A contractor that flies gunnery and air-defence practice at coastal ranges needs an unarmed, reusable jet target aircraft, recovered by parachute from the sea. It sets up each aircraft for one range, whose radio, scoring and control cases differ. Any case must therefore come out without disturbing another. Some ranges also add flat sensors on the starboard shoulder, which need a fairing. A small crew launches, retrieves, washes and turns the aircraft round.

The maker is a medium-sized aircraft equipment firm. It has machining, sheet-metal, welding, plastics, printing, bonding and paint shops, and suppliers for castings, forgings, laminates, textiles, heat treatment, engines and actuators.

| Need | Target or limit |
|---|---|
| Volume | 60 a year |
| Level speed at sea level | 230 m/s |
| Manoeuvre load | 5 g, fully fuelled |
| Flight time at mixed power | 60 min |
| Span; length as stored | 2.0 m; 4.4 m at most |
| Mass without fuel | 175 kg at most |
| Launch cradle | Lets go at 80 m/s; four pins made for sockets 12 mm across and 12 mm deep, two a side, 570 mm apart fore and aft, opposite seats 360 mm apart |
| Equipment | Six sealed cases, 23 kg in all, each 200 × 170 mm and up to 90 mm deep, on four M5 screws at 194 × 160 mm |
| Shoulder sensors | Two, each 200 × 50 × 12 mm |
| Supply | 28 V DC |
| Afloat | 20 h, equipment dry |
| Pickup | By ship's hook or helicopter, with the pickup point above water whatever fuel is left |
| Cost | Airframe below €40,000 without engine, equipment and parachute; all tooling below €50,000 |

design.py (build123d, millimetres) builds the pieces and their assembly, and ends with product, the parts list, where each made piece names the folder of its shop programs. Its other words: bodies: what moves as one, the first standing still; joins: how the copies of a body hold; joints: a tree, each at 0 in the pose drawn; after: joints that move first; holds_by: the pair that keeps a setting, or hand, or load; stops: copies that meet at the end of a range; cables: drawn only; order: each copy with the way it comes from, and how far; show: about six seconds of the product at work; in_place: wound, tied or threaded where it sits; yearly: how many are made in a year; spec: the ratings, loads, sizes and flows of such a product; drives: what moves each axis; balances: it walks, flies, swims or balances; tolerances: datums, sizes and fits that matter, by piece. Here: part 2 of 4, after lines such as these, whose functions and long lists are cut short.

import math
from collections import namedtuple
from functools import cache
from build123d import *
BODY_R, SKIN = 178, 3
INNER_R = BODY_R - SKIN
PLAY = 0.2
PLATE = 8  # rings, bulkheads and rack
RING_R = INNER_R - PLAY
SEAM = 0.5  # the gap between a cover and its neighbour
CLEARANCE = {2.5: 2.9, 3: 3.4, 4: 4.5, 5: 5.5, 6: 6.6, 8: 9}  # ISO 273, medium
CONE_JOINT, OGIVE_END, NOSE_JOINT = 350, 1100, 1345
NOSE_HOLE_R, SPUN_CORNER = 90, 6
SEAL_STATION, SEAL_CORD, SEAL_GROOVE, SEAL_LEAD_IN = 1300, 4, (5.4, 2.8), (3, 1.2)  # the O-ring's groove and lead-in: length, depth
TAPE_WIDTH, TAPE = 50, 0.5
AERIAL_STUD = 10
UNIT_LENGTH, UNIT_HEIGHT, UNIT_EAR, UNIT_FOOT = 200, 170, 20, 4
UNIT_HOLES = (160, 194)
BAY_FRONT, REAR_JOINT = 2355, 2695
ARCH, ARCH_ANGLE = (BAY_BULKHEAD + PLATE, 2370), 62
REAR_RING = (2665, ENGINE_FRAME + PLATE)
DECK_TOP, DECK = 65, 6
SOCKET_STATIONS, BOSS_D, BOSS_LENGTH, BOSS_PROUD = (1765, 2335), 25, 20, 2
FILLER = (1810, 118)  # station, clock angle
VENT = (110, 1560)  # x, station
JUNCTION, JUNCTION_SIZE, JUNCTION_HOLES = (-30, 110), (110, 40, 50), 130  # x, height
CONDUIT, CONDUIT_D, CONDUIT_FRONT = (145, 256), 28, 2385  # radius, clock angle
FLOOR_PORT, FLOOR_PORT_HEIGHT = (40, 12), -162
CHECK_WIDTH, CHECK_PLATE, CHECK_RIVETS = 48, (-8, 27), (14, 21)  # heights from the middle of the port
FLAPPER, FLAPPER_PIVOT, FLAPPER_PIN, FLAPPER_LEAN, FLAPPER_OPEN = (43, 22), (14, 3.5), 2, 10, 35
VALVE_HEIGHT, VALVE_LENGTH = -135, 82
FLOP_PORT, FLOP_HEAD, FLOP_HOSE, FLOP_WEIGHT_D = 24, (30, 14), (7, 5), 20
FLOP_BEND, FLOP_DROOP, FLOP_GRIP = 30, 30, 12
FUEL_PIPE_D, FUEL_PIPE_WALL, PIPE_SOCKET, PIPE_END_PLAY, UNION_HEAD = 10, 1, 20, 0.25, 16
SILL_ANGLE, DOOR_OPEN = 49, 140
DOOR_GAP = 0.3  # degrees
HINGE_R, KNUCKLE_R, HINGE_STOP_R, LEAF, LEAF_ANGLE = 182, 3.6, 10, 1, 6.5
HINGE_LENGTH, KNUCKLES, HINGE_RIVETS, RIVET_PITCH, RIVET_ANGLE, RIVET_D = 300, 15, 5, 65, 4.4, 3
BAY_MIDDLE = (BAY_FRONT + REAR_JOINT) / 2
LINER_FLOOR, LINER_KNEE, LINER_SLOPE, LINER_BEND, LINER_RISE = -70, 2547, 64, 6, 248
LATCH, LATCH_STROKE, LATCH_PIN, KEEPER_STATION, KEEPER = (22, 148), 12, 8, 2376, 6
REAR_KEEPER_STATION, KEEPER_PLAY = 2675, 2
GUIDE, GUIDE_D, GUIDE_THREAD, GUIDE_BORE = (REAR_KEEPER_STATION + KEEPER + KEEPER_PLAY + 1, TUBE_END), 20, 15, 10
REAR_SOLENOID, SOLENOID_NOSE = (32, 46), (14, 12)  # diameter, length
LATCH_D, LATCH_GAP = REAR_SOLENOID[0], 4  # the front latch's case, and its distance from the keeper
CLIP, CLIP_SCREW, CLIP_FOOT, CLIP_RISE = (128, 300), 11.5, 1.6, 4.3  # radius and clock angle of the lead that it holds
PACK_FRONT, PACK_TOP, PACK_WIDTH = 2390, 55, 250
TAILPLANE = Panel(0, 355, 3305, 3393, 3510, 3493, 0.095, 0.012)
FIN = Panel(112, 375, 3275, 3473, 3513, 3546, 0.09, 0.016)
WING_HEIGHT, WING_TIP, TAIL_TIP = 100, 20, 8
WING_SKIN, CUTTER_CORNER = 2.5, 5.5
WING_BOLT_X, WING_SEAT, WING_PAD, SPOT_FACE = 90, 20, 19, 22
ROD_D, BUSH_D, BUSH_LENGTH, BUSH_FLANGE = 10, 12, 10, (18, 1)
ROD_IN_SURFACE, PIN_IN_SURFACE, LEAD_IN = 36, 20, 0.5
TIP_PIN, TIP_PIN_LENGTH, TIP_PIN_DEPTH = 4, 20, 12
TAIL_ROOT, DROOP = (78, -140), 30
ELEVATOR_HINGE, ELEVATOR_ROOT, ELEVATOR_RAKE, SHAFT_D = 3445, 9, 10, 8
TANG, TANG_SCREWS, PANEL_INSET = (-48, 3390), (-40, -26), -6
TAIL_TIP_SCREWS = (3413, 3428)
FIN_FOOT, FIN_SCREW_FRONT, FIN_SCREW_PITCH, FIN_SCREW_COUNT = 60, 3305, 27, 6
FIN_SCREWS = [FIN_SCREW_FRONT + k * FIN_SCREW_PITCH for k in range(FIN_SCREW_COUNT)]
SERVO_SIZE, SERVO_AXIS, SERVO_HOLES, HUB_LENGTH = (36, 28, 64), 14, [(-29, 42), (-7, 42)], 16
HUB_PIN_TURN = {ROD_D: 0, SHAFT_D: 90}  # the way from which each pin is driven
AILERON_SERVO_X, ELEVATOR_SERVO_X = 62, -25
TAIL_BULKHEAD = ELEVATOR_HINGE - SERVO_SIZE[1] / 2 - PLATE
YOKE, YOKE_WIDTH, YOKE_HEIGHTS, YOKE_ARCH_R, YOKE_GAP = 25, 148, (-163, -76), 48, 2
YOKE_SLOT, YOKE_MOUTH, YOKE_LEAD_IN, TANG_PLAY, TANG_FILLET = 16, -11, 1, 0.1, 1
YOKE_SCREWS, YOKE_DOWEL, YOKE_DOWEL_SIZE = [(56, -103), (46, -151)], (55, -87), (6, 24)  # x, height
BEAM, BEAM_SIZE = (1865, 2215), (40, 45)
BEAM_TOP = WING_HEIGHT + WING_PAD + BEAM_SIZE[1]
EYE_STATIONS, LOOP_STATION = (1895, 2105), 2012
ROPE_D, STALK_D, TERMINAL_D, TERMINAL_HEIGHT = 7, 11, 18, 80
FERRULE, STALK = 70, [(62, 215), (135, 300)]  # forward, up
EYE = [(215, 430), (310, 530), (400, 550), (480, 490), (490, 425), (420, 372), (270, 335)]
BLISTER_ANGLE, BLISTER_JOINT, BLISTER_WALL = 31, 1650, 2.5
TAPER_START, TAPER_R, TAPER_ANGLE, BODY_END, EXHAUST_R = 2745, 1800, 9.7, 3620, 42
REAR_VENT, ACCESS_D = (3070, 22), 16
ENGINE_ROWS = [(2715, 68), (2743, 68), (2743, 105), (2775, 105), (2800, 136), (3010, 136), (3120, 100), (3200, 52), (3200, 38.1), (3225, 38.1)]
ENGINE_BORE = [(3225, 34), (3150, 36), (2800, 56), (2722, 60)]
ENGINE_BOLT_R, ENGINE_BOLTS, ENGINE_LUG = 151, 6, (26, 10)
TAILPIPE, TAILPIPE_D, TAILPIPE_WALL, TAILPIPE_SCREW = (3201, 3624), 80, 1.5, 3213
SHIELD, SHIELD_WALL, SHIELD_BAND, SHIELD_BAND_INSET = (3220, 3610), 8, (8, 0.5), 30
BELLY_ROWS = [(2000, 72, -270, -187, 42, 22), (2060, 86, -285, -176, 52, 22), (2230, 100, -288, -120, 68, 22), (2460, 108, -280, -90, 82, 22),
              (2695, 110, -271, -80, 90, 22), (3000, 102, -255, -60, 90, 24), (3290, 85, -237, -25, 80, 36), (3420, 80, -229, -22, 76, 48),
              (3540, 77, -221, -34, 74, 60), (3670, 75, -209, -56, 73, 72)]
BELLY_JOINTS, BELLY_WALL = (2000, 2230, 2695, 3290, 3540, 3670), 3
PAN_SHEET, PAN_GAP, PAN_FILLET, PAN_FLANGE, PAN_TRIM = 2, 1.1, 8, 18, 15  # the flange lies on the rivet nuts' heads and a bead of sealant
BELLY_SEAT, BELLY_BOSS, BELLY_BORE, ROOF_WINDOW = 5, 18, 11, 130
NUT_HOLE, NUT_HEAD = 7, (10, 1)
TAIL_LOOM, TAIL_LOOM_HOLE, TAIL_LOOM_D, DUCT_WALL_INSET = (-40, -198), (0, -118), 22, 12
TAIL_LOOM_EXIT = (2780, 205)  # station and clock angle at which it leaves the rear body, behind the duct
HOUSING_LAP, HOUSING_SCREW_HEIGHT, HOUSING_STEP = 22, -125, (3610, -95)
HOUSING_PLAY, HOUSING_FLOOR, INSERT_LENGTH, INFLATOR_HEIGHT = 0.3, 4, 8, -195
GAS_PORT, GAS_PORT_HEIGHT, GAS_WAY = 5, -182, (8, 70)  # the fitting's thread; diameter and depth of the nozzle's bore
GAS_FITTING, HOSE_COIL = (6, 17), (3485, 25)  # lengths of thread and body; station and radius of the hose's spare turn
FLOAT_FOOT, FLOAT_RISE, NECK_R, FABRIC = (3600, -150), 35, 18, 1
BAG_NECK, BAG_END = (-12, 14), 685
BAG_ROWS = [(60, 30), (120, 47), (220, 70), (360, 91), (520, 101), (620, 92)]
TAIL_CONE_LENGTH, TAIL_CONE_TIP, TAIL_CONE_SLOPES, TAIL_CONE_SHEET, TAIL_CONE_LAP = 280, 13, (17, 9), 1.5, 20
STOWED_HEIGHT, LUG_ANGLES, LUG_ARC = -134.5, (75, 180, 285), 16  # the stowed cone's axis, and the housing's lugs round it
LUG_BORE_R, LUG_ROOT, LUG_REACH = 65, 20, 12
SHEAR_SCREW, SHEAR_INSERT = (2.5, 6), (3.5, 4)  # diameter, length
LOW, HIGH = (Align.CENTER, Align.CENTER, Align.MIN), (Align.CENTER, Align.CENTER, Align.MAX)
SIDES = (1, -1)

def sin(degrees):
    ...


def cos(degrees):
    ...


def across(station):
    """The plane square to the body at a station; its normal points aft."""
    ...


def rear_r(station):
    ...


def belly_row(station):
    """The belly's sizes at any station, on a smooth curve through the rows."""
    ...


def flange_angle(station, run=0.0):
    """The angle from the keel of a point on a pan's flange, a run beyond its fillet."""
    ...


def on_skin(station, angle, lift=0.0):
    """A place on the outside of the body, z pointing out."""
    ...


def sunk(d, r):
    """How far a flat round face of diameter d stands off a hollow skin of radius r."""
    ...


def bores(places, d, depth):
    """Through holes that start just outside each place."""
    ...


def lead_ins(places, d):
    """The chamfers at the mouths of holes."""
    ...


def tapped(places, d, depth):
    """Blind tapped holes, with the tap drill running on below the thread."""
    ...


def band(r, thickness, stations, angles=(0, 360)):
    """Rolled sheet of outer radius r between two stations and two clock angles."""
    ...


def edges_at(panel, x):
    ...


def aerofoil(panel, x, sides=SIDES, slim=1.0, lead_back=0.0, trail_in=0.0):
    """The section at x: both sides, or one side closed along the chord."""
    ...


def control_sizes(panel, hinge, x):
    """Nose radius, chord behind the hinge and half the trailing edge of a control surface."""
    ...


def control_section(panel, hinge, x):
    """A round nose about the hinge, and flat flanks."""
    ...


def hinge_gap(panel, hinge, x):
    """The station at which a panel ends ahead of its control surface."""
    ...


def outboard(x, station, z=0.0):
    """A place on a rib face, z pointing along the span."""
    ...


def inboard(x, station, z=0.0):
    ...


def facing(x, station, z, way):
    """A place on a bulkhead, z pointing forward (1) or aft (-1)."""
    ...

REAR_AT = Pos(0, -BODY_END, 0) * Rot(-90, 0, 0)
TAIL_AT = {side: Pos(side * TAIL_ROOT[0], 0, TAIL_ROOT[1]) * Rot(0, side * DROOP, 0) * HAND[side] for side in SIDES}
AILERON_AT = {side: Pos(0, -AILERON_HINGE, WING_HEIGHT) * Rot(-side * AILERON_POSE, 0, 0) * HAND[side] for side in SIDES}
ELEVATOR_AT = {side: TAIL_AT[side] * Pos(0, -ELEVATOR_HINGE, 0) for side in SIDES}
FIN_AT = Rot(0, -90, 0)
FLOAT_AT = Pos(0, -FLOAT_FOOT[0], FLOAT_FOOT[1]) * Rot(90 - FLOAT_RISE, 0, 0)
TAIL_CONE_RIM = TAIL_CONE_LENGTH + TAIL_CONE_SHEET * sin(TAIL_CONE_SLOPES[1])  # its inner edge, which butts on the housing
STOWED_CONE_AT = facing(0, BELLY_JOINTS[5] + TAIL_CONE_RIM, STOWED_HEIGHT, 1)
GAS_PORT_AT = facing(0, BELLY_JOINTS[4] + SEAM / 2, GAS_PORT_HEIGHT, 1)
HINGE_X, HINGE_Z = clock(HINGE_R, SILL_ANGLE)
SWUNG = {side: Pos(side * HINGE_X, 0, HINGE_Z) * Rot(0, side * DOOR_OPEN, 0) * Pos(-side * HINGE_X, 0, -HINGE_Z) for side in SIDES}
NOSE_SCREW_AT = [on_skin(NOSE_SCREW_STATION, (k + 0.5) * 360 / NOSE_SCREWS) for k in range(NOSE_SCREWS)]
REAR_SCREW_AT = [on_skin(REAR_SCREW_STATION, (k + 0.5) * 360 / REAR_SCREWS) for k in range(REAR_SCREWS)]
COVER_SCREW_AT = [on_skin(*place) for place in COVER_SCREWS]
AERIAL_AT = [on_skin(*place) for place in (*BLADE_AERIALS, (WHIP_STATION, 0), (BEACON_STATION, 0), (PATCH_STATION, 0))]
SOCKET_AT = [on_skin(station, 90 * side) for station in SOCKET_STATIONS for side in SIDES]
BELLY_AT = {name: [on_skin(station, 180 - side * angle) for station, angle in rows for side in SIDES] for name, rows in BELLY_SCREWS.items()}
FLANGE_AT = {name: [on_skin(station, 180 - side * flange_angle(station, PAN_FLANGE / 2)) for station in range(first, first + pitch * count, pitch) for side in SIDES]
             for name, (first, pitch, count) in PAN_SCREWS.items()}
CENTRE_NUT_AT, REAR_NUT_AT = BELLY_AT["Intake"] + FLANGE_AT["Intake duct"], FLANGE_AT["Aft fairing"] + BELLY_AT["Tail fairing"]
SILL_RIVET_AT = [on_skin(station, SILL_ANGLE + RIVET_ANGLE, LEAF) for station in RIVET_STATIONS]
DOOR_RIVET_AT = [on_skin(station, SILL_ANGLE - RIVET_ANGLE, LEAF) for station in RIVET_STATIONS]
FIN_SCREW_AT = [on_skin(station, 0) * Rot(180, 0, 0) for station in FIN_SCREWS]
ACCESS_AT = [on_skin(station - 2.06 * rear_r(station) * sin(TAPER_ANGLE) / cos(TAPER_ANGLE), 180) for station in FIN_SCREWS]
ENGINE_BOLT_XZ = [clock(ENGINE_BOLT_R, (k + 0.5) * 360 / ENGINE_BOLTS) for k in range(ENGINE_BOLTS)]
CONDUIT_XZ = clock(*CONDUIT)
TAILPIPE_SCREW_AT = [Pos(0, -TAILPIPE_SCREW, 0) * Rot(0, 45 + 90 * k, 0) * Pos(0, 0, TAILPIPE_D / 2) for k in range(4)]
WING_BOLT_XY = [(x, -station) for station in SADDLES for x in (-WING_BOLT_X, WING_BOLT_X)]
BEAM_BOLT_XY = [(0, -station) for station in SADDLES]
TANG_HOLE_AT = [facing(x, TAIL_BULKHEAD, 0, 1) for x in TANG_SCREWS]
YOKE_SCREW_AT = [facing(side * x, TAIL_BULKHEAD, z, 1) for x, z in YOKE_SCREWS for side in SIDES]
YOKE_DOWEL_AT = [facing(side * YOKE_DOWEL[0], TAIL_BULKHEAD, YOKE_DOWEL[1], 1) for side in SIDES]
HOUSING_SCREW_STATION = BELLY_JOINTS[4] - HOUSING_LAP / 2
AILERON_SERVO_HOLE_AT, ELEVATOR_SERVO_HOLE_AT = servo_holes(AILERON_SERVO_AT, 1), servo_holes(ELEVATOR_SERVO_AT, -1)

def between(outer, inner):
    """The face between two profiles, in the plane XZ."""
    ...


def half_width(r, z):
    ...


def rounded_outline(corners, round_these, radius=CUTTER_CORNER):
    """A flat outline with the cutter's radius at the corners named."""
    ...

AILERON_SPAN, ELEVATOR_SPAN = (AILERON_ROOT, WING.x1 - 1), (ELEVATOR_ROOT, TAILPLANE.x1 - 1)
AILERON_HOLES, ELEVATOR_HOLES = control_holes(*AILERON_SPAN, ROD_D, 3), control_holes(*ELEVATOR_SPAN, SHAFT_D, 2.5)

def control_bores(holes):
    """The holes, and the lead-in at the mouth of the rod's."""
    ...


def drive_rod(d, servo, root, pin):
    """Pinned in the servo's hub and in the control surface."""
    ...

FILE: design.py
def make_lifting_beam():
    with BuildPart() as beam:
        with Locations((0, -sum(BEAM) / 2, BEAM_TOP)):
            Box(BEAM_SIZE[0], BEAM[1] - BEAM[0], BEAM_SIZE[1], align=HIGH)
        add(bores([Pos(x, y, BEAM_TOP) for x, y in BEAM_BOLT_XY], CLEARANCE[8], BEAM_SIZE[1] + 1), mode=Mode.SUBTRACT)
        add(tapped([Pos(0, -station, BEAM_TOP) for station in EYE_STATIONS], 20, 25), mode=Mode.SUBTRACT)
        add(tapped([Pos(0, -LOOP_STATION, BEAM_TOP)], 12, 25), mode=Mode.SUBTRACT)
    return beam.part


# ---------------------------------------------------------------- rear body and tail

def rear_wall(depth):
    """The rear body's profile as (radius, z), depth under its outside, from the exhaust hole to the front rim."""
    corner = SPUN_CORNER + SKIN
    centre = Vector(rear_r(BODY_END - corner) - corner / cos(TAPER_ANGLE), corner)
    axis = Vector(BODY_R - TAPER_R, BODY_END - TAPER_START)
    lip = [centre + Vector(cos(a), -sin(a)) * (corner - depth) for a in (90, 50, TAPER_ANGLE)]
    taper = [axis + Vector(cos(a), -sin(a)) * (TAPER_R - depth) for a in (TAPER_ANGLE, TAPER_ANGLE / 2, 0)]
    return [Edge.make_line((EXHAUST_R, depth), lip[0]), Edge.make_three_point_arc(*lip), Edge.make_line(lip[2], taper[0]), Edge.make_three_point_arc(*taper),
            Edge.make_line(taper[2], (BODY_R - depth, BODY_END - REAR_JOINT))]


def rear_body_holes():
    groups = ((REAR_SCREW_AT, CLEARANCE[5]), (REAR_NUT_AT, NUT_HOLE), ([on_skin(station, 0) for station in FIN_SCREWS], CLEARANCE[6]),
              (ACCESS_AT, ACCESS_D), ([on_skin(REAR_VENT[0], 0)], REAR_VENT[1]), ([on_skin(*TAIL_LOOM_EXIT)], TAIL_LOOM_D))
    return [(REAR_AT.inverse() * at, d) for places, d in groups for at in places]


def make_rear_body():
    with BuildPart() as shell:
        revolve(between(rear_wall(0), rear_wall(SKIN)), Axis.Z)
        add([hole for at, d in rear_body_holes() for hole in bores([at], d, 2 * SKIN)], mode=Mode.SUBTRACT)
    return shell.part


def make_tailpipe():
    with BuildPart() as pipe:
        add(band(TAILPIPE_D / 2, TAILPIPE_WALL, TAILPIPE))
        add(bores(TAILPIPE_SCREW_AT, CLEARANCE[4], 4), mode=Mode.SUBTRACT)
    return pipe.part


def fin_cutouts():
    """Its root follows the back of the body."""
    a, b = FIN.lead0 - 80, FIN.trail1 + 20
    return [rounded_outline([(rear_r(a), -a), (rear_r(b), -b), (0, -b), (0, -a)], ())]


def fin_holes():
    return [FIN_AT.inverse() * at for at in FIN_SCREW_AT]

def make_fin():
    with BuildPart() as fin:
        loft([aerofoil(FIN, x) for x in (FIN_FOOT, FIN.x1)], ruled=True)
        extrude(fin_cutouts(), amount=20, both=True, mode=Mode.SUBTRACT)
        add(tapped(fin_holes(), 6, 16), mode=Mode.SUBTRACT)
    return fin.part


def tailplane_cutouts():
    """What leaves the root tang, and the room for the elevator."""
    root, fore, aft, tip = TANG[0] - 5, -TAILPLANE.lead0 + 40, -TAILPLANE.trail0 - 40, TAILPLANE.x1 + 5
    rear = [(root, -TAIL_BULKHEAD), (PANEL_INSET + 2, -TAIL_BULKHEAD), (PANEL_INSET + 2, -hinge_gap(TAILPLANE, ELEVATOR_HINGE, 0)),
            (tip, -hinge_gap(TAILPLANE, ELEVATOR_HINGE, TAILPLANE.x1)), (tip, aft), (root, aft)]
    return [rounded_outline([(root, -TANG[1]), (PANEL_INSET, -TANG[1]), (PANEL_INSET, fore), (root, fore)], (1,)), rounded_outline(rear, (1,))]


def tailplane_tip_holes():
    return [outboard(TAILPLANE.x1, station) for station in TAIL_TIP_SCREWS]


def tang_flat():
    """The outline of the flat on each side of the tang, which fits the yoke's slot."""
    ends, fore, aft = (TANG[0] - CUTTER_CORNER, PANEL_INSET - TANG_FILLET), TANG[1] - 2 * CUTTER_CORNER, TAIL_BULKHEAD + 2 * CUTTER_CORNER
    return Pos(0, 0, (YOKE_SLOT - TANG_PLAY) / 2) * rounded_outline([*((x, -fore) for x in ends), *((x, -aft) for x in ends[::-1])], range(4))


def make_tailplane():
    with BuildPart() as flats:
        extrude(tang_flat(), amount=YOKE_SLOT / 2)
        fillet(flats.edges().group_by(Axis.Z)[0], TANG_FILLET)
        mirror(about=Plane.XY)
    with BuildPart() as tailplane:
        loft([aerofoil(TAILPLANE, x) for x in (TANG[0], TAILPLANE.x1)], ruled=True)
        extrude(tailplane_cutouts(), amount=20, both=True, mode=Mode.SUBTRACT)
        add(flats.part, mode=Mode.SUBTRACT)
        add(bores([facing(x, TANG[1], 0, 1) for x in TANG_SCREWS], CLEARANCE[5], TAIL_BULKHEAD - TANG[1] + 1), mode=Mode.SUBTRACT)
        add(tapped(tailplane_tip_holes(), 3, 10), mode=Mode.SUBTRACT)
    return tailplane.part


def make_tailplane_yoke():
    """Both tangs plug into its slots; it carries their bending from one side to the other."""
    with BuildPart() as yoke:
        with BuildSketch(across(TAIL_BULKHEAD - YOKE)) as outline:
            with Locations((0, sum(YOKE_HEIGHTS) / 2)):
                Rectangle(YOKE_WIDTH, YOKE_HEIGHTS[1] - YOKE_HEIGHTS[0])
            Circle(rear_r(TAIL_BULKHEAD - YOKE) + YOKE_GAP, mode=Mode.SUBTRACT)
            with Locations((0, INFLATOR_HEIGHT)):
                Circle(YOKE_ARCH_R, mode=Mode.SUBTRACT)
            for side in SIDES:
                with Locations(Location((side * TAIL_ROOT[0], TAIL_ROOT[1]), -side * DROOP)):
                    SlotCenterToCenter(-2 * TANG[0], YOKE_SLOT, mode=Mode.SUBTRACT)
                    Rectangle(-2 * YOKE_MOUTH, YOKE_WIDTH, mode=Mode.SUBTRACT)
                chamfer(outline.vertices().sort_by_distance((side * TAIL_ROOT[0], TAIL_ROOT[1], 0))[:2], YOKE_LEAD_IN)
            with Locations(TAIL_LOOM_HOLE):
                Circle(TAIL_LOOM_D / 2, mode=Mode.SUBTRACT)
        extrude(amount=YOKE)
        add(bores(lifted(YOKE_SCREW_AT, YOKE), CLEARANCE[5], YOKE + 1), mode=Mode.SUBTRACT)
        add(bores(lifted(YOKE_DOWEL_AT, YOKE), YOKE_DOWEL_SIZE[0], YOKE + 1), mode=Mode.SUBTRACT)
    return yoke.part


def elevator_cutouts():
    """The raked root clears the belly at full throw."""
    chord = control_sizes(TAILPLANE, ELEVATOR_HINGE, ELEVATOR_ROOT)[1]
    return [rounded_outline([(ELEVATOR_ROOT - 2, -10 + 2 * (chord - 10) / ELEVATOR_RAKE), (ELEVATOR_ROOT + ELEVATOR_RAKE, -chord), (ELEVATOR_ROOT - 2, -chord - 5)], ())]


def make_elevator():
    with BuildPart() as elevator:
        loft([control_section(TAILPLANE, ELEVATOR_HINGE, x) for x in ELEVATOR_SPAN], ruled=True)
        extrude(elevator_cutouts(), amount=20, both=True, mode=Mode.SUBTRACT)
        add(control_bores(ELEVATOR_HOLES), mode=Mode.SUBTRACT)
    return elevator.part


def make_elevator_shaft():
    return drive_rod(SHAFT_D, ELEVATOR_SERVO_X, ELEVATOR_ROOT, 2.5)


def make_tail_tip():
    with BuildPart() as tip:
        loft([aerofoil(TAILPLANE, TAILPLANE.x1), aerofoil(TAILPLANE, TAILPLANE.x1 + TAIL_TIP, lead_back=2)])
        add(bores([at * Pos(0, 0, TAIL_TIP) for at in tailplane_tip_holes()], CLEARANCE[3], TAIL_TIP + 1), mode=Mode.SUBTRACT)
        add(bores([inboard(TAILPLANE.x1, ELEVATOR_HINGE)], TIP_PIN + 0.3, TAIL_TIP + 1), mode=Mode.SUBTRACT)
    return tip.part


# ---------------------------------------------------------------- belly

def belly_section(station, inset=0.0):
    half, bottom, top, lower, upper = belly_row(station)
    edges, ends = [], []
    for side, z, r, start in ((1, top - upper, upper, 0), (1, bottom + lower, lower, 90), (-1, bottom + lower, lower, 180), (-1, top - upper, upper, 270)):
        arc = [Vector(side * (half - r) + (r - inset) * sin(start + step), -station, z + (r - inset) * cos(start + step)) for step in (0, 45, 90)]
        edges.append(Edge.make_three_point_arc(*arc))
        ends.append((arc[0], arc[2]))
    lines = [Edge.make_line(ends[k][1], ends[(k + 1) % 4][0]) for k in range(4)]
    return Wire([edge for pair in zip(edges, lines) for edge in pair])


def belly_body(start, end, inset=0.0):
    return Solid.make_loft([belly_section(start + (end - start) * k / 5, inset) for k in range(6)])


@cache
def body_room():
    """The body, with the play that the belly pieces keep from it."""
    outside = rear_wall(-PLAY)
    front = Vector(BODY_R + PLAY, BODY_END - NOSE_JOINT)
    corners = [outside[-1] @ 0, front, Vector(0, front.Y), Vector(0, -PLAY), outside[0] @ 1]
    face = Face(Wire([*outside[1:-1], *(Edge.make_line(a, b) for a, b in zip(corners, corners[1:]))]))
    return REAR_AT * Solid.revolve(Plane.XZ * face, 360, Axis.Z).rotate(Axis.Z, -90)


def belly_ends(k):
    return BELLY_JOINTS[k] + SEAM / 2 * bool(k), BELLY_JOINTS[k + 1] - SEAM / 2


def belly_length(name, k):
    places, (start, end) = BELLY_AT[name], belly_ends(k)
    with BuildPart() as hollow:
        add(belly_body(start - 1, end + 1, BELLY_WALL))
        add([Solid.make_cylinder(BELLY_BOSS / 2, 60, Plane(at * Pos(0, 0, -5))) for at in places], mode=Mode.SUBTRACT)
    with BuildPart() as piece:
        add(belly_body(start, end))
        add(hollow.part, mode=Mode.SUBTRACT)
        add(body_room(), mode=Mode.SUBTRACT)
        add(bores([at * Pos(0, 0, BELLY_SEAT + 70) for at in places], BELLY_BORE, 70), mode=Mode.SUBTRACT)
        add(bores([at * Pos(0, 0, BELLY_SEAT) for at in places], CLEARANCE[5], 2 * BELLY_SEAT), mode=Mode.SUBTRACT)
        add(bores([at * Pos(0, 0, NUT_HEAD[1] - 2) for at in places], NUT_HEAD[0] + 1.6, 2), mode=Mode.SUBTRACT)
    return piece.part


def make_intake():
    """Its roof runs into the body, and is cut off where half of its wall is left."""
    def roof_end(x):
        return next(station for station in range(*BELLY_JOINTS[:2]) if belly_row(station)[2] - BELLY_WALL / 2 > -half_width(BODY_R + PLAY, x))

    half, aft = ROOF_WINDOW / 2, -roof_end(ROOF_WINDOW / 2) - 20
    with BuildPart() as intake:
        add(belly_length("Intake", 0))
        with BuildSketch(Plane.XY.offset(-BODY_R - 2 * BELLY_WALL)):
            with BuildLine():
                edge = ThreePointArc(*[(x, -roof_end(x)) for x in (-half, 0, half)])
                Polyline(edge @ 1, (half, aft), (-half, aft), edge @ 0)
            make_face()
        extrude(amount=30, dir=(0, 0, 1), mode=Mode.SUBTRACT)
    return intake.part


def pan_profile(station, depth, flange=PAN_FLANGE):
    """Across a pan from rim to rim, depth under its outside: flange, fillet, side, bilge and keel."""
    half, bottom, _, lower, _ = belly_row(station)
    r, start, end = rear_r(station) + PAN_GAP + PAN_SHEET, flange_angle(station), flange_angle(station, flange)
    rim = math.degrees(math.asin(r * sin(end) / (r - depth)))  # trimmed along the press's stroke
    turns = [((0, 0), r - depth, rim, start), (((r + PAN_FILLET) * sin(start), -(r + PAN_FILLET) * cos(start)), PAN_FILLET + depth, 180 + start, 270),
             ((half - lower, bottom + lower), lower - depth, 90, 0)]
    starboard = [[Vector(x + radius * sin(a), -station, z - radius * cos(a)) for a in (first, (first + last) / 2, last)] for (x, z), radius, first, last in turns]
    arcs = starboard + [[Vector(-p.X, p.Y, p.Z) for p in arc[::-1]] for arc in starboard[::-1]]
    edges = []
    for k, arc in enumerate(arcs):
        edges += [Edge.make_three_point_arc(*arc), *([Edge.make_line(arc[2], arcs[k + 1][0])] if k in (1, 2, 3) else [])]
    return edges


def pan_stations(k):
    start, end = belly_ends(k)
    return [start - PAN_TRIM + (end - start + 2 * PAN_TRIM) * step / 12 for step in range(13)]


def belly_pan(name, k):
    start, end = belly_ends(k)
    sections = []
    for station in pan_stations(k):
        outer, inner = pan_profile(station, 0), pan_profile(station, PAN_SHEET)
        sections.append(Wire([*outer, Edge.make_line(outer[-1] @ 1, inner[-1] @ 1), *inner[::-1], Edge.make_line(inner[0] @ 0, outer[0] @ 0)]))
    with BuildPart() as pan:
        add(Solid.make_loft(sections))
        split(bisect_by=across(start), keep=Keep.TOP)
        split(bisect_by=across(end), keep=Keep.BOTTOM)
        add(bores([at * Pos(0, 0, PAN_GAP + PAN_SHEET) for at in FLANGE_AT[name]], CLEARANCE[5], 2 * PAN_SHEET), mode=Mode.SUBTRACT)
    return pan.part


def make_intake_duct():
    return belly_pan("Intake duct", 1)


def make_duct_wall():
    """Closes the duct, and turns the air up through the window in the skin."""
    station = BELLY_JOINTS[2] - DUCT_WALL_INSET
    half, bottom, _, lower, _ = belly_row(station)
    inset = PAN_SHEET + PLAY / 2
    with BuildPart() as wall:
        with BuildSketch(across(station)):
            with Locations((0, bottom + inset)):
                RectangleRounded(2 * (half - inset), 2 * BODY_R, lower - inset, align=(Align.CENTER, Align.MIN))
            Rectangle(2 * BODY_R, BODY_R, align=(Align.CENTER, Align.MIN), mode=Mode.SUBTRACT)
            Circle(BODY_R + PAN_GAP, mode=Mode.SUBTRACT)
        extrude(amount=PAN_SHEET)
    return wall.part


def make_aft_fairing():
    return belly_pan("Aft fairing", 2)


def housing_screws():
    """The spot faces of the three screws that hold the float housing."""
    half, bottom = belly_row(HOUSING_SCREW_STATION)[:2]
    return [outboard(half - 1, HOUSING_SCREW_STATION, HOUSING_SCREW_HEIGHT), inboard(1 - half, HOUSING_SCREW_STATION, HOUSING_SCREW_HEIGHT),
            Location((0, -HOUSING_SCREW_STATION, bottom + 1), (180, 0, 0))]


def make_tail_fairing():
    lead = edges_at(TAILPLANE, PANEL_INSET)[0] - 1.5
    root = aerofoil(TAILPLANE, PANEL_INSET, slim=1.1, lead_back=-1.5) & Solid.make_box(40, ELEVATOR_HINGE + 6 - lead + 5, 40, Plane((-20, -ELEVATOR_HINGE - 6, -20)))
    slot = Solid.extrude(root.faces()[0].translate((-12, 0, 0)), (40, 0, 0))
    with BuildPart() as fairing:
        add(belly_length("Tail fairing", 3))
        add([TAIL_AT[side] * slot for side in SIDES], mode=Mode.SUBTRACT)
        add([*bores(housing_screws(), CLEARANCE[5], 8), *bores([at * Pos(0, 0, 4) for at in housing_screws()], BELLY_BORE, 4)], mode=Mode.SUBTRACT)
    return fairing.part


TAIL_BULKHEAD_THREADS = [*((at, 5) for at in ELEVATOR_SERVO_HOLE_AT), *((TAIL_AT[side] * at, 5) for side in SIDES for at in TANG_HOLE_AT),
                         *((at, 5) for at in YOKE_SCREW_AT), (facing(0, TAIL_BULKHEAD, INFLATOR_HEIGHT, 1), 12)]


def make_tail_bulkhead():
    """Hangs under the rear body and carries the tailplanes' yoke, their servos and the inflator."""
    outline = Face(belly_section(TAIL_BULKHEAD + PLATE, BELLY_WALL + 10))
    with BuildPart() as plate:
        extrude(outline, amount=PLATE, dir=(0, 1, 0))
        with Locations(facing(0, TAIL_BULKHEAD, 0, 1)):
            Cylinder(rear_r(TAIL_BULKHEAD), 3 * PLATE, mode=Mode.SUBTRACT)
        with Locations((0, -TAIL_BULKHEAD, -60)):
            Box(BODY_R, 3 * PLATE, 60, align=LOW, mode=Mode.SUBTRACT)
        add(bores([facing(TAIL_LOOM_HOLE[0], TAIL_BULKHEAD, TAIL_LOOM_HOLE[1], 1)], TAIL_LOOM_D, PLATE + 1), mode=Mode.SUBTRACT)
        add([hole for at, d in TAIL_BULKHEAD_THREADS for hole in bores([at], d, PLATE + 1)], mode=Mode.SUBTRACT)
        add(bores(YOKE_DOWEL_AT, YOKE_DOWEL_SIZE[0], PLATE + 1), mode=Mode.SUBTRACT)
        add(lead_ins(YOKE_DOWEL_AT, YOKE_DOWEL_SIZE[0]), mode=Mode.SUBTRACT)
    return plate.part


def housing_inserts():
    half, bottom = belly_row(BELLY_JOINTS[4] + SEAM / 2)[:2]
    inset = BELLY_WALL + HOUSING_PLAY
    return [outboard(half - inset, HOUSING_SCREW_STATION, HOUSING_SCREW_HEIGHT), inboard(inset - half, HOUSING_SCREW_STATION, HOUSING_SCREW_HEIGHT),
            Location((0, -HOUSING_SCREW_STATION, bottom + inset), (180, 0, 0))]


def shear_screw_holes(depth):
    """Places round the tail cone's rim, depth under its outside."""
    p = tail_cone_wall(depth)[-1] @ (1 - LUG_REACH / 2 / TAIL_CONE_LAP)
    return [Rot(0, 0, angle - 90) * Pos(p.X, 0, p.Y) * Rot(0, 90 + TAIL_CONE_SLOPES[1], 0) for angle in LUG_ANGLES]


def lug_inserts():
    return [STOWED_CONE_AT * at for at in shear_screw_holes(TAIL_CONE_SHEET + HOUSING_PLAY)]


def cone_lugs():
    """They reach into the stowed cone and take its nylon screws, which the filling bag shears."""
    lap, rim = tail_cone_wall(TAIL_CONE_SHEET + HOUSING_PLAY)[-1], TAIL_CONE_RIM
    heel, tip = ((lap @ ((z - (lap @ 0).Y) / TAIL_CONE_LAP)).X for z in (rim, rim - LUG_REACH))
    root = BELLY_ROWS[-1][1] + 2 * BELLY_WALL
    outline = Face(Wire.make_polygon([(r, 0, z) for r, z in ((LUG_BORE_R, rim - LUG_REACH), (tip, rim - LUG_REACH), (heel, rim), (root, rim),
                                                             (root, rim + LUG_ROOT), (LUG_BORE_R, rim + LUG_ROOT))]))
    with BuildPart() as lugs:
        add([STOWED_CONE_AT * Rot(0, 0, angle - 90 - LUG_ARC / 2) * Solid.revolve(outline, LUG_ARC, Axis.Z) for angle in LUG_ANGLES])
        add(belly_body(BELLY_JOINTS[5] - 2 * LUG_ROOT, BELLY_JOINTS[5] + 2 * LUG_REACH, BELLY_WALL / 3), mode=Mode.INTERSECT)
    return lugs.part


def make_float_housing():
    start, end = BELLY_JOINTS[4] + SEAM / 2, BELLY_JOINTS[5]
    with BuildPart() as nozzle:
        with Locations(FLOAT_AT * Pos(0, 0, BAG_NECK[1])):
            Cylinder(NECK_R - 0.1, 100, align=HIGH)
        with Locations((0, -start - 1, FLOAT_FOOT[1])):
            Box(100, 100, 200, align=(Align.CENTER, Align.MIN, Align.CENTER), mode=Mode.SUBTRACT)
    with BuildPart() as housing:
        add(belly_body(start, end))
        add(belly_body(start + HOUSING_FLOOR, end + 1, BELLY_WALL), mode=Mode.SUBTRACT)
        extrude(Face(belly_section(start, BELLY_WALL + HOUSING_PLAY)), amount=HOUSING_LAP, dir=(0, 1, 0))
        extrude(Face(belly_section(start, 2 * BELLY_WALL + HOUSING_PLAY)), amount=HOUSING_LAP + 1, dir=(0, 1, 0), mode=Mode.SUBTRACT)
        with Locations(*[at * Pos(0, 0, -2) for at in housing_inserts()]):
            Cylinder(7, INSERT_LENGTH, align=HIGH)
        with Locations((0, -start, -rear_r(start - HOUSING_LAP) - 2)):
            Box(BODY_R, 2 * HOUSING_LAP, 60, align=(Align.CENTER, Align.MIN, Align.MIN), mode=Mode.SUBTRACT)
        add(body_room(), mode=Mode.SUBTRACT)
        with Locations((0, -HOUSING_STEP[0], HOUSING_STEP[1])):
            Box(BODY_R, 100, 100, align=(Align.CENTER, Align.MAX, Align.MIN), mode=Mode.SUBTRACT)
        add(nozzle.part)
        add(bores([FLOAT_AT * Pos(0, 0, BAG_NECK[1])], *GAS_WAY), mode=Mode.SUBTRACT)
        add(bores([*housing_inserts(), GAS_PORT_AT], 6, 2 * INSERT_LENGTH), mode=Mode.SUBTRACT)
        add(cone_lugs())
        add(bores(lug_inserts(), SHEAR_INSERT[0], 2 * SHEAR_INSERT[1]), mode=Mode.SUBTRACT)
    return housing.part


# ---------------------------------------------------------------- float

def tail_cone_wall(depth):
    """The tail cone's profile as (radius, z), depth under its outside, from the hole in its tip to its rim."""
    flat, corner, (steep, gentle) = 4, TAIL_CONE_TIP - 4, TAIL_CONE_SLOPES
    big = (TAIL_CONE_LENGTH - TAIL_CONE_LAP - corner + corner * sin(steep)) / (sin(steep) - sin(gentle))
    centre = Vector(flat, corner) - Vector(cos(steep), -sin(steep)) * (big - corner)
    tip = [Vector(flat, corner) + Vector(cos(a), -sin(a)) * (corner - depth) for a in (90, 55, steep)]
    ogive = [centre + Vector(cos(a), -sin(a)) * (big - depth) for a in (steep, (steep + gentle) / 2, gentle)]
    return [Edge.make_line((2.5, depth), tip[0]), Edge.make_three_point_arc(*tip), Edge.make_three_point_arc(*ogive),
            Edge.make_line(ogive[2], ogive[2] + Vector(sin(gentle), cos(gentle)) * (TAIL_CONE_LAP / cos(gentle)))]


def make_tail_cone():
    with BuildPart() as cone:
        revolve(between(tail_cone_wall(0), tail_cone_wall(TAIL_CONE_SHEET)), Axis.Z)
        add(bores(shear_screw_holes(0), CLEARANCE[SHEAR_SCREW[0]], 2 * TAIL_CONE_SHEET), mode=Mode.SUBTRACT)
    return cone.part


def bag_wall(depth, neck=BAG_NECK[0]):
    """The bag's profile as (distance, radius), depth under its outside, from the neck to the crown inside the cone."""
    neck_r, lap = NECK_R + FABRIC - depth, tail_cone_wall(TAIL_CONE_SHEET + 0.1 + depth)[-1]
    cuff = [(BAG_END + TAIL_CONE_LENGTH - p.Y, p.X) for p in (lap @ 1.15, lap @ 0)]
    swell = [(BAG_NECK[1], neck_r), *((t, r - depth) for t, r in BAG_ROWS), cuff[0]]
    crown = [cuff[1], (cuff[1][0] + 25 - depth * 0.7, cuff[1][1] * 0.65), (cuff[1][0] + 35 - depth, 0)]
    return [Edge.make_line((neck, neck_r), swell[0]), Edge.make_spline(swell, [(1, 0.1), (1, -0.45)]), Edge.make_line(*cuff), Edge.make_three_point_arc(*crown)]


def make_float_bag():
    """One of the bag's two panels of coated nylon cloth, as blown up."""
    with BuildPart() as panel:
        revolve(Plane.XZ.location.inverse() * between(bag_wall(0), bag_wall(FABRIC)), Axis.X, 180)
    return panel.part


# ---------------------------------------------------------------- bought parts

def screw(d, length, head_d, head_h, key, button):
    with BuildPart() as part:
        with BuildSketch(Plane.XZ):
            with BuildLine():
                Polyline((0, head_h), (0, -length), (0.38 * d, -length), (d / 2, 0.12 * d - length), (d / 2, 0), (head_d / 2, 0), (head_d / 2, head_h * (0.15 if button else 0.9)))
                top = (0.42 * head_d / 2 + 0.3, head_h) if button else (0.45 * head_d, head_h)
                if button:
                    RadiusArc((head_d / 2, 0.15 * head_h), top, -0.55 * head_d)
                else:
                    Line((head_d / 2, 0.9 * head_h), top)
                Line(top, (0, head_h))
            make_face()
        revolve(axis=Axis.Z)
        with BuildSketch(Plane.XY.offset(head_h)):
            RegularPolygon(key / 2, 6, major_radius=False)
        extrude(amount=-0.55 * head_h, mode=Mode.SUBTRACT)
    return part.part


def make_button_screw(d, length):
    """ISO 7380"""
    return screw(d, length, 1.9 * d, 0.55 * d, {2.5: 1.5, 3: 2, 4: 2.5, 5: 3}[d], True)


def make_cap_screw(d, length):
    """ISO 4762"""
    return screw(d, length, {5: 8.5, 6: 10, 8: 13}[d], d, {5: 4, 6: 5, 8: 6}[d], False)


def make_sleeve(outer, bore, length, lead_in=0.0):
    """Washers, pins and tubes, standing on z = 0."""
    with BuildPart() as sleeve:
        Cylinder(outer / 2, length, align=LOW)
        if lead_in:
            chamfer(sleeve.edges().filter_by(GeomType.CIRCLE), lead_in)
        if bore:
            Hole(bore / 2)
    return sleeve.part


def make_insert(d=5, length=INSERT_LENGTH):
    with BuildPart() as insert:
        Cylinder((d + 1) / 2, length, align=HIGH)
        Hole(d / 2)
    return insert.part


def make_nose_seal():
    """O-ring 340 x 4, as stretched into its groove."""
    with BuildPart() as seal:
        Torus((RING_R - SEAL_GROOVE[1] + INNER_R) / 2, SEAL_CORD / 2)
    return seal.part


def make_aerial_nut():
    with BuildPart() as nut:
        with BuildSketch():
            RegularPolygon(8, 6, major_radius=False)
            Circle(AERIAL_STUD / 2, mode=Mode.SUBTRACT)
        extrude(amount=5)
    return nut.part


def make_rivet():
    grip = SKIN + LEAF + sunk(5.3, INNER_R)
    with BuildPart() as rivet:
        with BuildSketch(Plane.XZ):
            with BuildLine():
                Polyline((2.6, 0), (RIVET_D / 2, 0), (RIVET_D / 2, -grip), (2.6, -grip))
                RadiusArc((2.6, -grip), (0, -grip - 1.8), 2.8)
                Line((0, -grip - 1.8), (0, 1.8))
                RadiusArc((0, 1.8), (2.6, 0), 2.8)
            make_face()
        revolve(axis=Axis.Z)
    return rivet.part


def make_rivet_nut():
    """Closed at its far end, so that the tank stays tight."""
    with BuildPart() as nut:
        Cylinder(NUT_HEAD[0] / 2, NUT_HEAD[1], align=LOW)
        Cylinder(NUT_HOLE / 2, 15, align=HIGH)
        with Locations((0, 0, NUT_HEAD[1])):
            Cylinder(2.5, 14, align=HIGH, mode=Mode.SUBTRACT)
            Cylinder(2.8, 5, align=HIGH, mode=Mode.SUBTRACT)
    return nut.part


def make_bush(shaft, outer, flange):
    with BuildPart() as bush:
        Cylinder(flange / 2, BUSH_FLANGE[1], align=LOW)
        Cylinder(outer / 2, BUSH_LENGTH - BUSH_FLANGE[1], align=HIGH)
        Hole(shaft / 2 + 0.02)
    return bush.part


def make_grommet(hole):
    """A flanged sleeve, a little over its hole's size."""
    with BuildPart() as grommet:
        Cylinder(hole / 2 + 1.5, 1.5, align=LOW)
        Cylinder(hole / 2 + 0.4, PLATE, align=HIGH)
        Hole(hole / 2 - 2)
    return grommet.part


def make_eye_bolt():
    """M20, with the outline of DIN 580; the eye swivels into the line of pull."""
    with BuildPart() as bolt:
        Cylinder(10, 24, align=HIGH)
        Cylinder(20, 6, align=LOW)
        with Locations((0, 0, 6)):
            Cone(19.6, 4.5, 7.3, align=LOW)
        with Locations(Location((0, 0, 36.7), (0, 90, 0))):
            Torus(28, 8)
    return bolt.part


def ferrule_line():
    top, below = Vector(0, *STALK[-1]), Vector(0, *STALK[-2])
    return top, (top - below).normalized()


def make_pickup_loop():
    """The rope's two legs lie in one sheath up to the ferrule, and part there into the eye."""
    top, way = ferrule_line()
    side = Vector(0, way.Z, -way.Y) * (ROPE_D / 2 + 0.2)
    runs = [([Vector(0, 0, TERMINAL_HEIGHT), Vector(0, 10, 125), top - way * FERRULE], [Vector(0, 0, 1), way], STALK_D),
            ([top - side, *(Vector(0, *p) for p in EYE), top + side], [way, -way], ROPE_D)]
    with BuildPart() as rope:
        with Locations(Location(Plane(top, z_dir=way))):
            Cylinder(ROPE_D + 0.5, FERRULE, align=HIGH)
        with Locations((0, 0, TERMINAL_HEIGHT)):
            Cylinder(STALK_D / 2 + 0.5, 45, align=HIGH)
        for points, ways, d in runs:
            add(Solid.sweep(Face(Wire.make_circle(d / 2, Plane(points[0], z_dir=ways[0]))), Edge.make_spline(points, ways)))
    return rope.part


def make_loop_ferrule():
    top, way = ferrule_line()
    with BuildPart() as ferrule:
        with Locations(Location(Plane(top, z_dir=way))):
            Cylinder(TERMINAL_D / 2, FERRULE, align=HIGH)
            Cylinder(ROPE_D + 0.5, FERRULE, align=HIGH, mode=Mode.SUBTRACT)
    return ferrule.part


def make_loop_terminal():
    with BuildPart() as terminal:
        Cylinder(6, 20, align=HIGH)
        Cylinder(TERMINAL_D / 2 - 1, TERMINAL_HEIGHT, align=LOW)
        with BuildSketch():
            RegularPolygon(TERMINAL_D / 2 + 0.5, 6, major_radius=False)
        extrude(amount=26)
        add(bores([Pos(0, 0, TERMINAL_HEIGHT)], STALK_D + 1, 45), mode=Mode.SUBTRACT)
    return terminal.part

def hinge_leaf(way):
    """One leaf of a door's hinge, shut: the sill's (1) or the door's (-1)."""
    pitch, front = HINGE_LENGTH / KNUCKLES, BAY_MIDDLE - HINGE_LENGTH / 2
    own = [front + k * pitch for k in range(KNUCKLES) if k % 2 == (way < 0)]
    other = [front + k * pitch for k in range(KNUCKLES) if k % 2 != (way < 0)]
    with BuildPart() as leaf:
        add(band(BODY_R + LEAF, LEAF, (front, front + HINGE_LENGTH), sorted((SILL_ANGLE + way * DOOR_GAP, SILL_ANGLE + way * LEAF_ANGLE))))
        with Locations(*[facing(HINGE_X, station - 0.3, HINGE_Z, -1) for station in other]):
            Cylinder(KNUCKLE_R + 1.2, pitch + 0.6, align=LOW, mode=Mode.SUBTRACT)
        with Locations(*[facing(HINGE_X, station + 0.3, HINGE_Z, -1) for station in own]):
            Cylinder(KNUCKLE_R + 0.3, pitch - 0.6, align=LOW)
        with Locations(facing(HINGE_X, front, HINGE_Z, -1)):
            Cylinder(1.5 if way > 0 else 1.55, HINGE_LENGTH, align=LOW, mode=Mode.ADD if way > 0 else Mode.SUBTRACT)
        add(bores(SILL_RIVET_AT if way > 0 else DOOR_RIVET_AT, RIVET_D + 0.1, 3), mode=Mode.SUBTRACT)
    return leaf.part, own


def make_sill_leaf():
    """The lugs beside its knuckles stop the door."""
    leaf, own = hinge_leaf(1)
    swung = (SWUNG[1] * Location()).position
    with BuildPart() as part:
        add(leaf)
        for station in own[::KNUCKLES // 2]:
            with BuildSketch(across(station + 0.3)):
                with Locations((HINGE_X, HINGE_Z)):
                    Circle(HINGE_STOP_R)
                    Rectangle(2 * HINGE_STOP_R, 2 * HINGE_STOP_R, rotation=-SILL_ANGLE, align=(Align.MIN, Align.CENTER), mode=Mode.INTERSECT)
                Circle(BODY_R + LEAF / 2, mode=Mode.SUBTRACT)
                with Locations((swung.X, swung.Z)):
                    Circle(BODY_R + LEAF, mode=Mode.SUBTRACT)
            extrude(amount=HINGE_LENGTH / KNUCKLES - 0.6)
    return part.part


def make_door_leaf():
    return hinge_leaf(-1)[0]


def make_servo():
    with BuildPart() as servo:
        with Locations((0, 0, -SERVO_AXIS)):
            Box(*SERVO_SIZE, align=(Align.MAX, Align.CENTER, Align.MIN))
        fillet(servo.edges().filter_by(Axis.Y), 3)
        add(bores([facing(x, -SERVO_SIZE[1] / 2, z, 1) for x, z in SERVO_HOLES], CLEARANCE[5], SERVO_SIZE[1] + 1), mode=Mode.SUBTRACT)
        add(bores([outboard(0, 0)], 12.1, 20.1), mode=Mode.SUBTRACT)
    return servo.part


def make_servo_hub(bore, pin):
    with BuildPart() as hub:
        with Locations(outboard(0.2, 0)):
            Cylinder(6, 20.2, align=HIGH)
            Cylinder(bore, HUB_LENGTH - 0.2, align=LOW)
        add(bores([outboard(HUB_LENGTH, 0)], bore, HUB_LENGTH - 1), mode=Mode.SUBTRACT)
        with Locations(Location((HUB_LENGTH / 2 + 1, 0, 0), (HUB_PIN_TURN[bore], 0, 0))):
            Cylinder(pin / 2, 3 * bore, mode=Mode.SUBTRACT)
    return hub.part


LATCH_BODY = KEEPER_STATION - ARCH[0] - LATCH_GAP


def make_latch_solenoid():
    """A gear motor behind the plunger's bore draws it by a lead screw."""
    with BuildPart() as solenoid:
        Cylinder(LATCH_D / 2, LATCH_BODY, align=LOW)
        with BuildSketch():
            for x, y in ((0, -22), (-24, 0)):
                SlotCenterPoint((x / 2, y / 2), (x, y), 14)
                with Locations((x, y)):
                    Circle(CLEARANCE[5] / 2, mode=Mode.SUBTRACT)
        extrude(amount=4)
        add(bores([Pos(0, 0, LATCH_BODY)], LATCH_PIN + 0.1, 30 + LATCH_STROKE), mode=Mode.SUBTRACT)
    return solenoid.part


def make_latch_plunger():
    with BuildPart() as plunger:
        with Locations((0, 0, LATCH_BODY - 30)):
            Cylinder(LATCH_PIN / 2, 30 + LATCH_GAP + KEEPER + 4, align=LOW)
        chamfer(plunger.edges().sort_by(Axis.Z)[-1], 1.5)
    return plunger.part


def make_rear_latch_solenoid():
    """The same drive as the front one, with a threaded nose."""
    d, length = REAR_SOLENOID
    with BuildPart() as solenoid:
        Cylinder(SOLENOID_NOSE[0] / 2, SOLENOID_NOSE[1], align=HIGH)
        Cylinder(d / 2, length - 6, align=LOW)
        with BuildSketch():
            RegularPolygon(9.5, 6, major_radius=False)
        extrude(amount=length)
        with Locations((0, 0, LATCH_STROKE)):
            Cylinder(LATCH_PIN / 2 + 0.1, 2 * length, align=HIGH, mode=Mode.SUBTRACT)
    return solenoid.part


def make_rear_latch_plunger():
    with BuildPart() as plunger:
        Cylinder(LATCH_PIN / 2, GUIDE[1] - REAR_KEEPER_STATION + 4, align=HIGH)
        chamfer(plunger.edges().sort_by(Axis.Z)[0], 1.5)
    return plunger.part


def make_lead_clip():
    """A P-clip about its screw; the lead runs along y."""
    with BuildPart() as clip:
        Cylinder(6, CLIP_FOOT, align=LOW)
        Box(CLIP_SCREW, 12, CLIP_FOOT, align=(Align.MAX, Align.CENTER, Align.MIN))
        Hole(CLEARANCE[5] / 2)
        with Locations(facing(-CLIP_SCREW, 0, CLIP_RISE, 1)):
            Cylinder(CLIP_RISE, 12)
            Cylinder(2, 12, mode=Mode.SUBTRACT)
    return clip.part


FLAPPER_AT = Pos(0, *FLAPPER_PIVOT) * Rot(-FLAPPER_LEAN, 0, 0)


def make_check_valve_seat():
    """Its face leans back, so that the flapper's weight shuts it."""
    with BuildPart() as seat:
        with Locations(FLAPPER_AT * Pos(0, -2 * FLAPPER_PIN, -LEAF / 2)):
            Box(CHECK_WIDTH, FLAPPER[1], 10, align=(Align.CENTER, Align.MAX, Align.MAX))
        with Locations((0, sum(CHECK_PLATE) / 2, 0)):
            Box(CHECK_WIDTH, CHECK_PLATE[1] - CHECK_PLATE[0], 10, align=LOW, mode=Mode.INTERSECT)
            Box(CHECK_WIDTH, CHECK_PLATE[1] - CHECK_PLATE[0], LEAF, align=LOW)
        with Locations(*[(side * (CHECK_WIDTH / 2 - 1), FLAPPER_PIVOT[0], 0) for side in SIDES]):
            Box(2, 2 * FLAPPER_PIN, FLAPPER_PIVOT[1] + FLAPPER_PIN, align=LOW)
        with Locations(FLAPPER_AT * Rot(0, 90, 0)):
            Cylinder(FLAPPER_PIN / 2, CHECK_WIDTH)
        with BuildSketch():
            SlotOverall(*FLOOR_PORT)
            with Locations(*[(side * CHECK_RIVETS[0], CHECK_RIVETS[1]) for side in SIDES]):
                Circle(RIVET_D / 2 + 0.05)
        extrude(amount=10, mode=Mode.SUBTRACT)
    return seat.part


def make_check_valve_flapper():
    """The tail beyond its knuckle stops it when it is open."""
    swing = FLAPPER_LEAN + FLAPPER_OPEN
    tail = (FLAPPER_PIVOT[1] - LEAF - LEAF / 2 * cos(swing)) / sin(swing)
    with BuildPart() as flapper:
        with BuildSketch(Plane.YZ):
            with Locations((tail, 0)):
                Rectangle(FLAPPER[1] + tail, LEAF, align=(Align.MAX, Align.CENTER))
            Circle(FLAPPER_PIN)
            Circle(FLAPPER_PIN / 2 + 0.1, mode=Mode.SUBTRACT)
        extrude(amount=FLAPPER[0] / 2, both=True)
    return flapper.part


def flop_line():
    """The hose as it hangs, with its weight on the tank's floor: where its bend starts and ends, the weight's centre, and the way there."""
    root, down = Vector(0, 0, -PLATE), Vector(0, -sin(FLOP_DROOP), -cos(FLOP_DROOP))
    knee = root + Vector(0, cos(FLOP_DROOP) - 1, -sin(FLOP_DROOP)) * FLOP_BEND
    return root, knee, knee + down * ((INNER_R - FLOP_WEIGHT_D / 2 + VALVE_HEIGHT + knee.Y) / sin(FLOP_DROOP)), down


def make_flop_fitting():
    """M24 x 1.5, so that the weight passes its port; M14 x 1.5 inside for the fuel valve."""
    with BuildPart() as fitting:
        Cylinder(FLOP_PORT / 2, PLATE, align=HIGH)
        with BuildSketch():
            RegularPolygon(FLOP_HEAD[0] / 2, 6, major_radius=False)
        extrude(amount=FLOP_HEAD[1])
        Hole(FLOP_HOSE[0] / 2)
        add(bores([Pos(0, 0, FLOP_HEAD[1])], 14, PLATE + 2), mode=Mode.SUBTRACT)
    return fitting.part


def make_flop_hose():
    root, knee, centre, down = flop_line()
    with BuildPart() as hose:
        with BuildLine() as line:
            Line(root + Vector(0, 0, FLOP_GRIP), root)
            TangentArc(root, knee, tangent=(0, 0, -1))
            Line(knee, centre + down * (FLOP_GRIP - FLOP_WEIGHT_D / 2))
        with BuildSketch(Plane.XY.offset(root.Z + FLOP_GRIP)):
            Circle(FLOP_HOSE[0] / 2)
            Circle(FLOP_HOSE[1] / 2, mode=Mode.SUBTRACT)
        sweep(path=line.line)
    return hose.part


def make_flop_weight():
    with BuildPart() as weight:
        Sphere(FLOP_WEIGHT_D / 2)
        Hole(FLOP_HOSE[1] / 2)
        add(bores([Pos(0, 0, FLOP_WEIGHT_D / 2)], FLOP_HOSE[0], FLOP_GRIP), mode=Mode.SUBTRACT)
    return weight.part


def make_unit(depth):
    """A sealed case with two mounting ears."""
    with BuildPart() as unit:
        Box(UNIT_HEIGHT, UNIT_LENGTH, depth, align=LOW)
        fillet(unit.edges().filter_by(Axis.Z), 6)
        Box(UNIT_HEIGHT + 2 * UNIT_EAR, UNIT_LENGTH - 12, UNIT_FOOT, align=LOW)
        with GridLocations(UNIT_HOLES[1], UNIT_HOLES[0], 2, 2):
            Hole(CLEARANCE[5] / 2)
    return unit.part


def make_junction_box():
    """Its plug passes the front bulkhead on a seal."""
    with BuildPart() as box:
        Box(JUNCTION_SIZE[0], JUNCTION_SIZE[1], JUNCTION_SIZE[2], align=LOW)
        Box(JUNCTION_HOLES + 14, 20, UNIT_FOOT, align=LOW)
        Cylinder(12.3, PLATE + 14, align=HIGH)
        with GridLocations(JUNCTION_HOLES, 0, 2, 1):
            Hole(CLEARANCE[5] / 2)
    return box.part


def make_aerial(kind):
    """Each stands on a gasket, and its threaded socket passes the skin."""
    with BuildPart() as aerial:
        if kind == "blade":
            for z, length, width, y in ((0, 44, 14, 0), (36, 22, 5, -7)):
                with BuildSketch(Plane.XY.offset(z)):
                    with Locations((0, y)):
                        Ellipse(width / 2, length / 2)
            loft()
        elif kind == "whip":
            Cone(10, 4, 14, align=LOW)
            Cylinder(2, 78, align=LOW)
        elif kind == "beacon":
            Cone(13, 9, 10, align=LOW)
        else:
            with BuildSketch():
                RectangleRounded(46, 150, 8)
            extrude(amount=3)
        Cylinder(AERIAL_STUD / 2, 14, align=HIGH)
    return aerial.part


def make_port_fitting(kind):
    """What screws into an M14 x 1.5 port: the self-sealing filler, the vent valve, the fuel valve."""
    with BuildPart() as fitting:
        Cylinder(7, PLATE if kind == "valve" else 12, align=HIGH)
        if kind == "plug":
            Cylinder(6, BOSS_LENGTH + 12, align=HIGH)  # the poppet's cage
            Cylinder(10, 3, align=LOW)
            with BuildSketch(Plane.XY.offset(3)):
                RegularPolygon(3, 6, major_radius=False)
            extrude(amount=-6, mode=Mode.SUBTRACT)
        else:
            with BuildSketch():
                RegularPolygon(11, 6, major_radius=False)
            extrude(amount=12)
            with Locations((0, 0, 12)):
                Cylinder(*((19, VALVE_LENGTH - 12) if kind == "valve" else (9, 14)), align=LOW)
            Hole(3)
        if kind == "valve":
            add(pipe_socket(Pos(0, 0, VALVE_LENGTH)), mode=Mode.SUBTRACT)
    return fitting.part


def pipe_socket(mouth):
    """The bore that takes an end of the fuel pipe, and its lead-in."""
    d = FUEL_PIPE_D + 0.1
    return [*bores([mouth], d, PIPE_SOCKET), *lead_ins([mouth], d)]


def make_fuel_union():
    with BuildPart() as union:
        Cylinder(7, PLATE, align=HIGH)
        with BuildSketch():
            RegularPolygon(9.5, 6, major_radius=False)
        extrude(amount=UNION_HEAD)
        Hole(3)
        add(pipe_socket(Location((0, 0, -PLATE), (180, 0, 0))), mode=Mode.SUBTRACT)
    return union.part


def make_inflator():
    with BuildPart() as inflator:
        Cylinder(6, PLATE + 4, align=HIGH)
        with BuildSketch():
            RegularPolygon(15, 6, major_radius=False)
        extrude(amount=45)
        with Locations((0, 0, 45)):
            Cylinder(24, 170, align=LOW)
        fillet(inflator.edges().sort_by(Axis.Z)[-1], 20)
    return inflator.part


def make_gas_fitting():
    """M5; its sealing washer covers the insert's rim, and its union nut grips the hose."""
    with BuildPart() as fitting:
        Cylinder(GAS_PORT / 2, GAS_FITTING[0], align=HIGH)
        chamfer(fitting.edges().sort_by(Axis.Z)[0], LEAD_IN)
        for across_flats, height in ((12, 5), (10, GAS_FITTING[1])):
            with BuildSketch():
                RegularPolygon(across_flats / 2, 6, major_radius=False)
            extrude(amount=height)
        Hole(GAS_PORT / 4)
    return fitting.part


def make_heat_shield():
    """An insulating sleeve; two bands draw it tight on the tailpipe."""
    with BuildPart() as shield:
        add(band(TAILPIPE_D / 2 + SHIELD_WALL, SHIELD_WALL, SHIELD))
        for station in (SHIELD[0] + SHIELD_BAND_INSET, SHIELD[1] - SHIELD_BAND_INSET):
            add(band(TAILPIPE_D / 2 + SHIELD_WALL + SHIELD_BAND[1], SHIELD_BAND[1], [station - side * SHIELD_BAND[0] / 2 for side in SIDES]))
    return shield.part


def make_engine():
    with BuildPart() as engine:
        with BuildSketch():
            Polygon(*[(r, -station) for station, r in ENGINE_ROWS + ENGINE_BORE][::-1], align=None)
        revolve(axis=Axis.Y)
        with BuildSketch(across(REAR_RING[1])):
            for x, z in ENGINE_BOLT_XZ:
                SlotCenterPoint((0.8 * x, 0.8 * z), (x, z), ENGINE_LUG[0])
            with Locations(*ENGINE_BOLT_XZ):
                Circle(CLEARANCE[6] / 2, mode=Mode.SUBTRACT)
        extrude(amount=ENGINE_LUG[1])
        with BuildSketch(across(ENGINE_ROWS[3][0])):
            Circle(20)
            with PolarLocations(40, 3):
                Rectangle(44, 4)
            Circle(10.05, mode=Mode.SUBTRACT)
        extrude(amount=40)
        add(bores(TAILPIPE_SCREW_AT, 4, 8), mode=Mode.SUBTRACT)
    return engine.part


def make_engine_spinner():
    front = ENGINE_ROWS[3][0]
    with BuildPart() as spinner:
        with Locations(facing(0, front - 0.2, 0, 1)):
            Cone(20, 3, 40, align=LOW)
            Cylinder(10, 40.4, align=HIGH)
        with Locations(facing(0, front + 40.2, 0, -1)):
            Cylinder(20, 10, align=LOW)
    return spinner.part


def make_parachute_pack():
    rear = LINER_KNEE - 4
    slope = (PACK_TOP - LINER_FLOOR) * cos(LINER_SLOPE) / sin(LINER_SLOPE)
    with BuildPart() as pack:
        with BuildSketch(Plane.YZ):
            Polygon((-PACK_FRONT, LINER_FLOOR), (-PACK_FRONT, PACK_TOP), (-rear - slope, PACK_TOP), (-rear, LINER_FLOOR), align=None)
        extrude(amount=PACK_WIDTH / 2, both=True)
        fillet(pack.edges(), 18)
    return pack.part


def make_joint_tape():
    with BuildPart() as tape:
        add(band(BODY_R + TAPE, TAPE, (NOSE_JOINT - TAPE_WIDTH / 2, NOSE_JOINT + TAPE_WIDTH / 2)))
    return tape.part


# ---------------------------------------------------------------- assembly

def lifted(places, height):
    return [at * Pos(0, 0, height) for at in places]


def both(places, own):
    """A place on a piece, on its starboard and its port copy."""
    return [places[side] * at for side in SIDES for at in own]


def cross_pin(x, length, turn=0):
    return Location((x, 0, 0), (turn, 0, 0)) * Pos(0, 0, -length / 2)


BLISTER_AT = Rot(0, BLISTER_ANGLE, 0)
LOOP_AT = Pos(0, -LOOP_STATION, BEAM_TOP)
LATCH_AT = facing(LATCH[0], ARCH[0], LATCH[1], -1)
REAR_LATCH_AT = facing(LATCH[0], GUIDE[1], LATCH[1], -1)
CONDUIT_AT = facing(CONDUIT_XZ[0], CONDUIT_FRONT, CONDUIT_XZ[1], -1)
FLOP_AT = facing(0, ARCH[0], VALVE_HEIGHT, -1)
FLOP_WEIGHT_AT = FLOP_AT * Pos(flop_line()[2]) * Rot(-FLOP_DROOP, 0, 0)
VENT_AT = Pos(VENT[0], -VENT[1], DECK_TOP + BOSS_LENGTH - DECK - 2)
FILLER_AT = on_skin(*FILLER, BOSS_PROUD)
AILERON_HUB_AT = {side: AILERON_AT[side] * Pos(AILERON_SERVO_X, 0, 0) for side in SIDES}
ELEVATOR_HUB_AT = {side: ELEVATOR_AT[side] * Pos(ELEVATOR_SERVO_X, 0, 0) for side in SIDES}
WASHER_AT = [*(Pos(x, y, WING_HEIGHT + WING_PAD) for x, y in WING_BOLT_XY), *(Pos(x, y, BEAM_TOP) for x, y in BEAM_BOLT_XY)]

# Where each copy of a small part sits; its z points the way that it is drawn out.
PLACES = {
    "Launcher socket": lifted(SOCKET_AT, BOSS_PROUD),
    "Tank boss": [FILLER_AT, VENT_AT],
    "Rivet nut": CENTRE_NUT_AT + REAR_NUT_AT,
    "Belly screw": lifted(BELLY_AT["Intake"] + BELLY_AT["Tail fairing"], BELLY_SEAT),
    "Flange screw": lifted(FLANGE_AT["Intake duct"] + FLANGE_AT["Aft fairing"], PAN_GAP + PAN_SHEET),
    "Nose screw": NOSE_SCREW_AT,
    "Cover screw": COVER_SCREW_AT,
    "Rear body screw": REAR_SCREW_AT,
    "Blade aerial": AERIAL_AT[:2],
    "Aerial nut": [at * Rot(180, 0, 0) * Pos(0, 0, SKIN + sunk(18.5, INNER_R)) for at in AERIAL_AT],
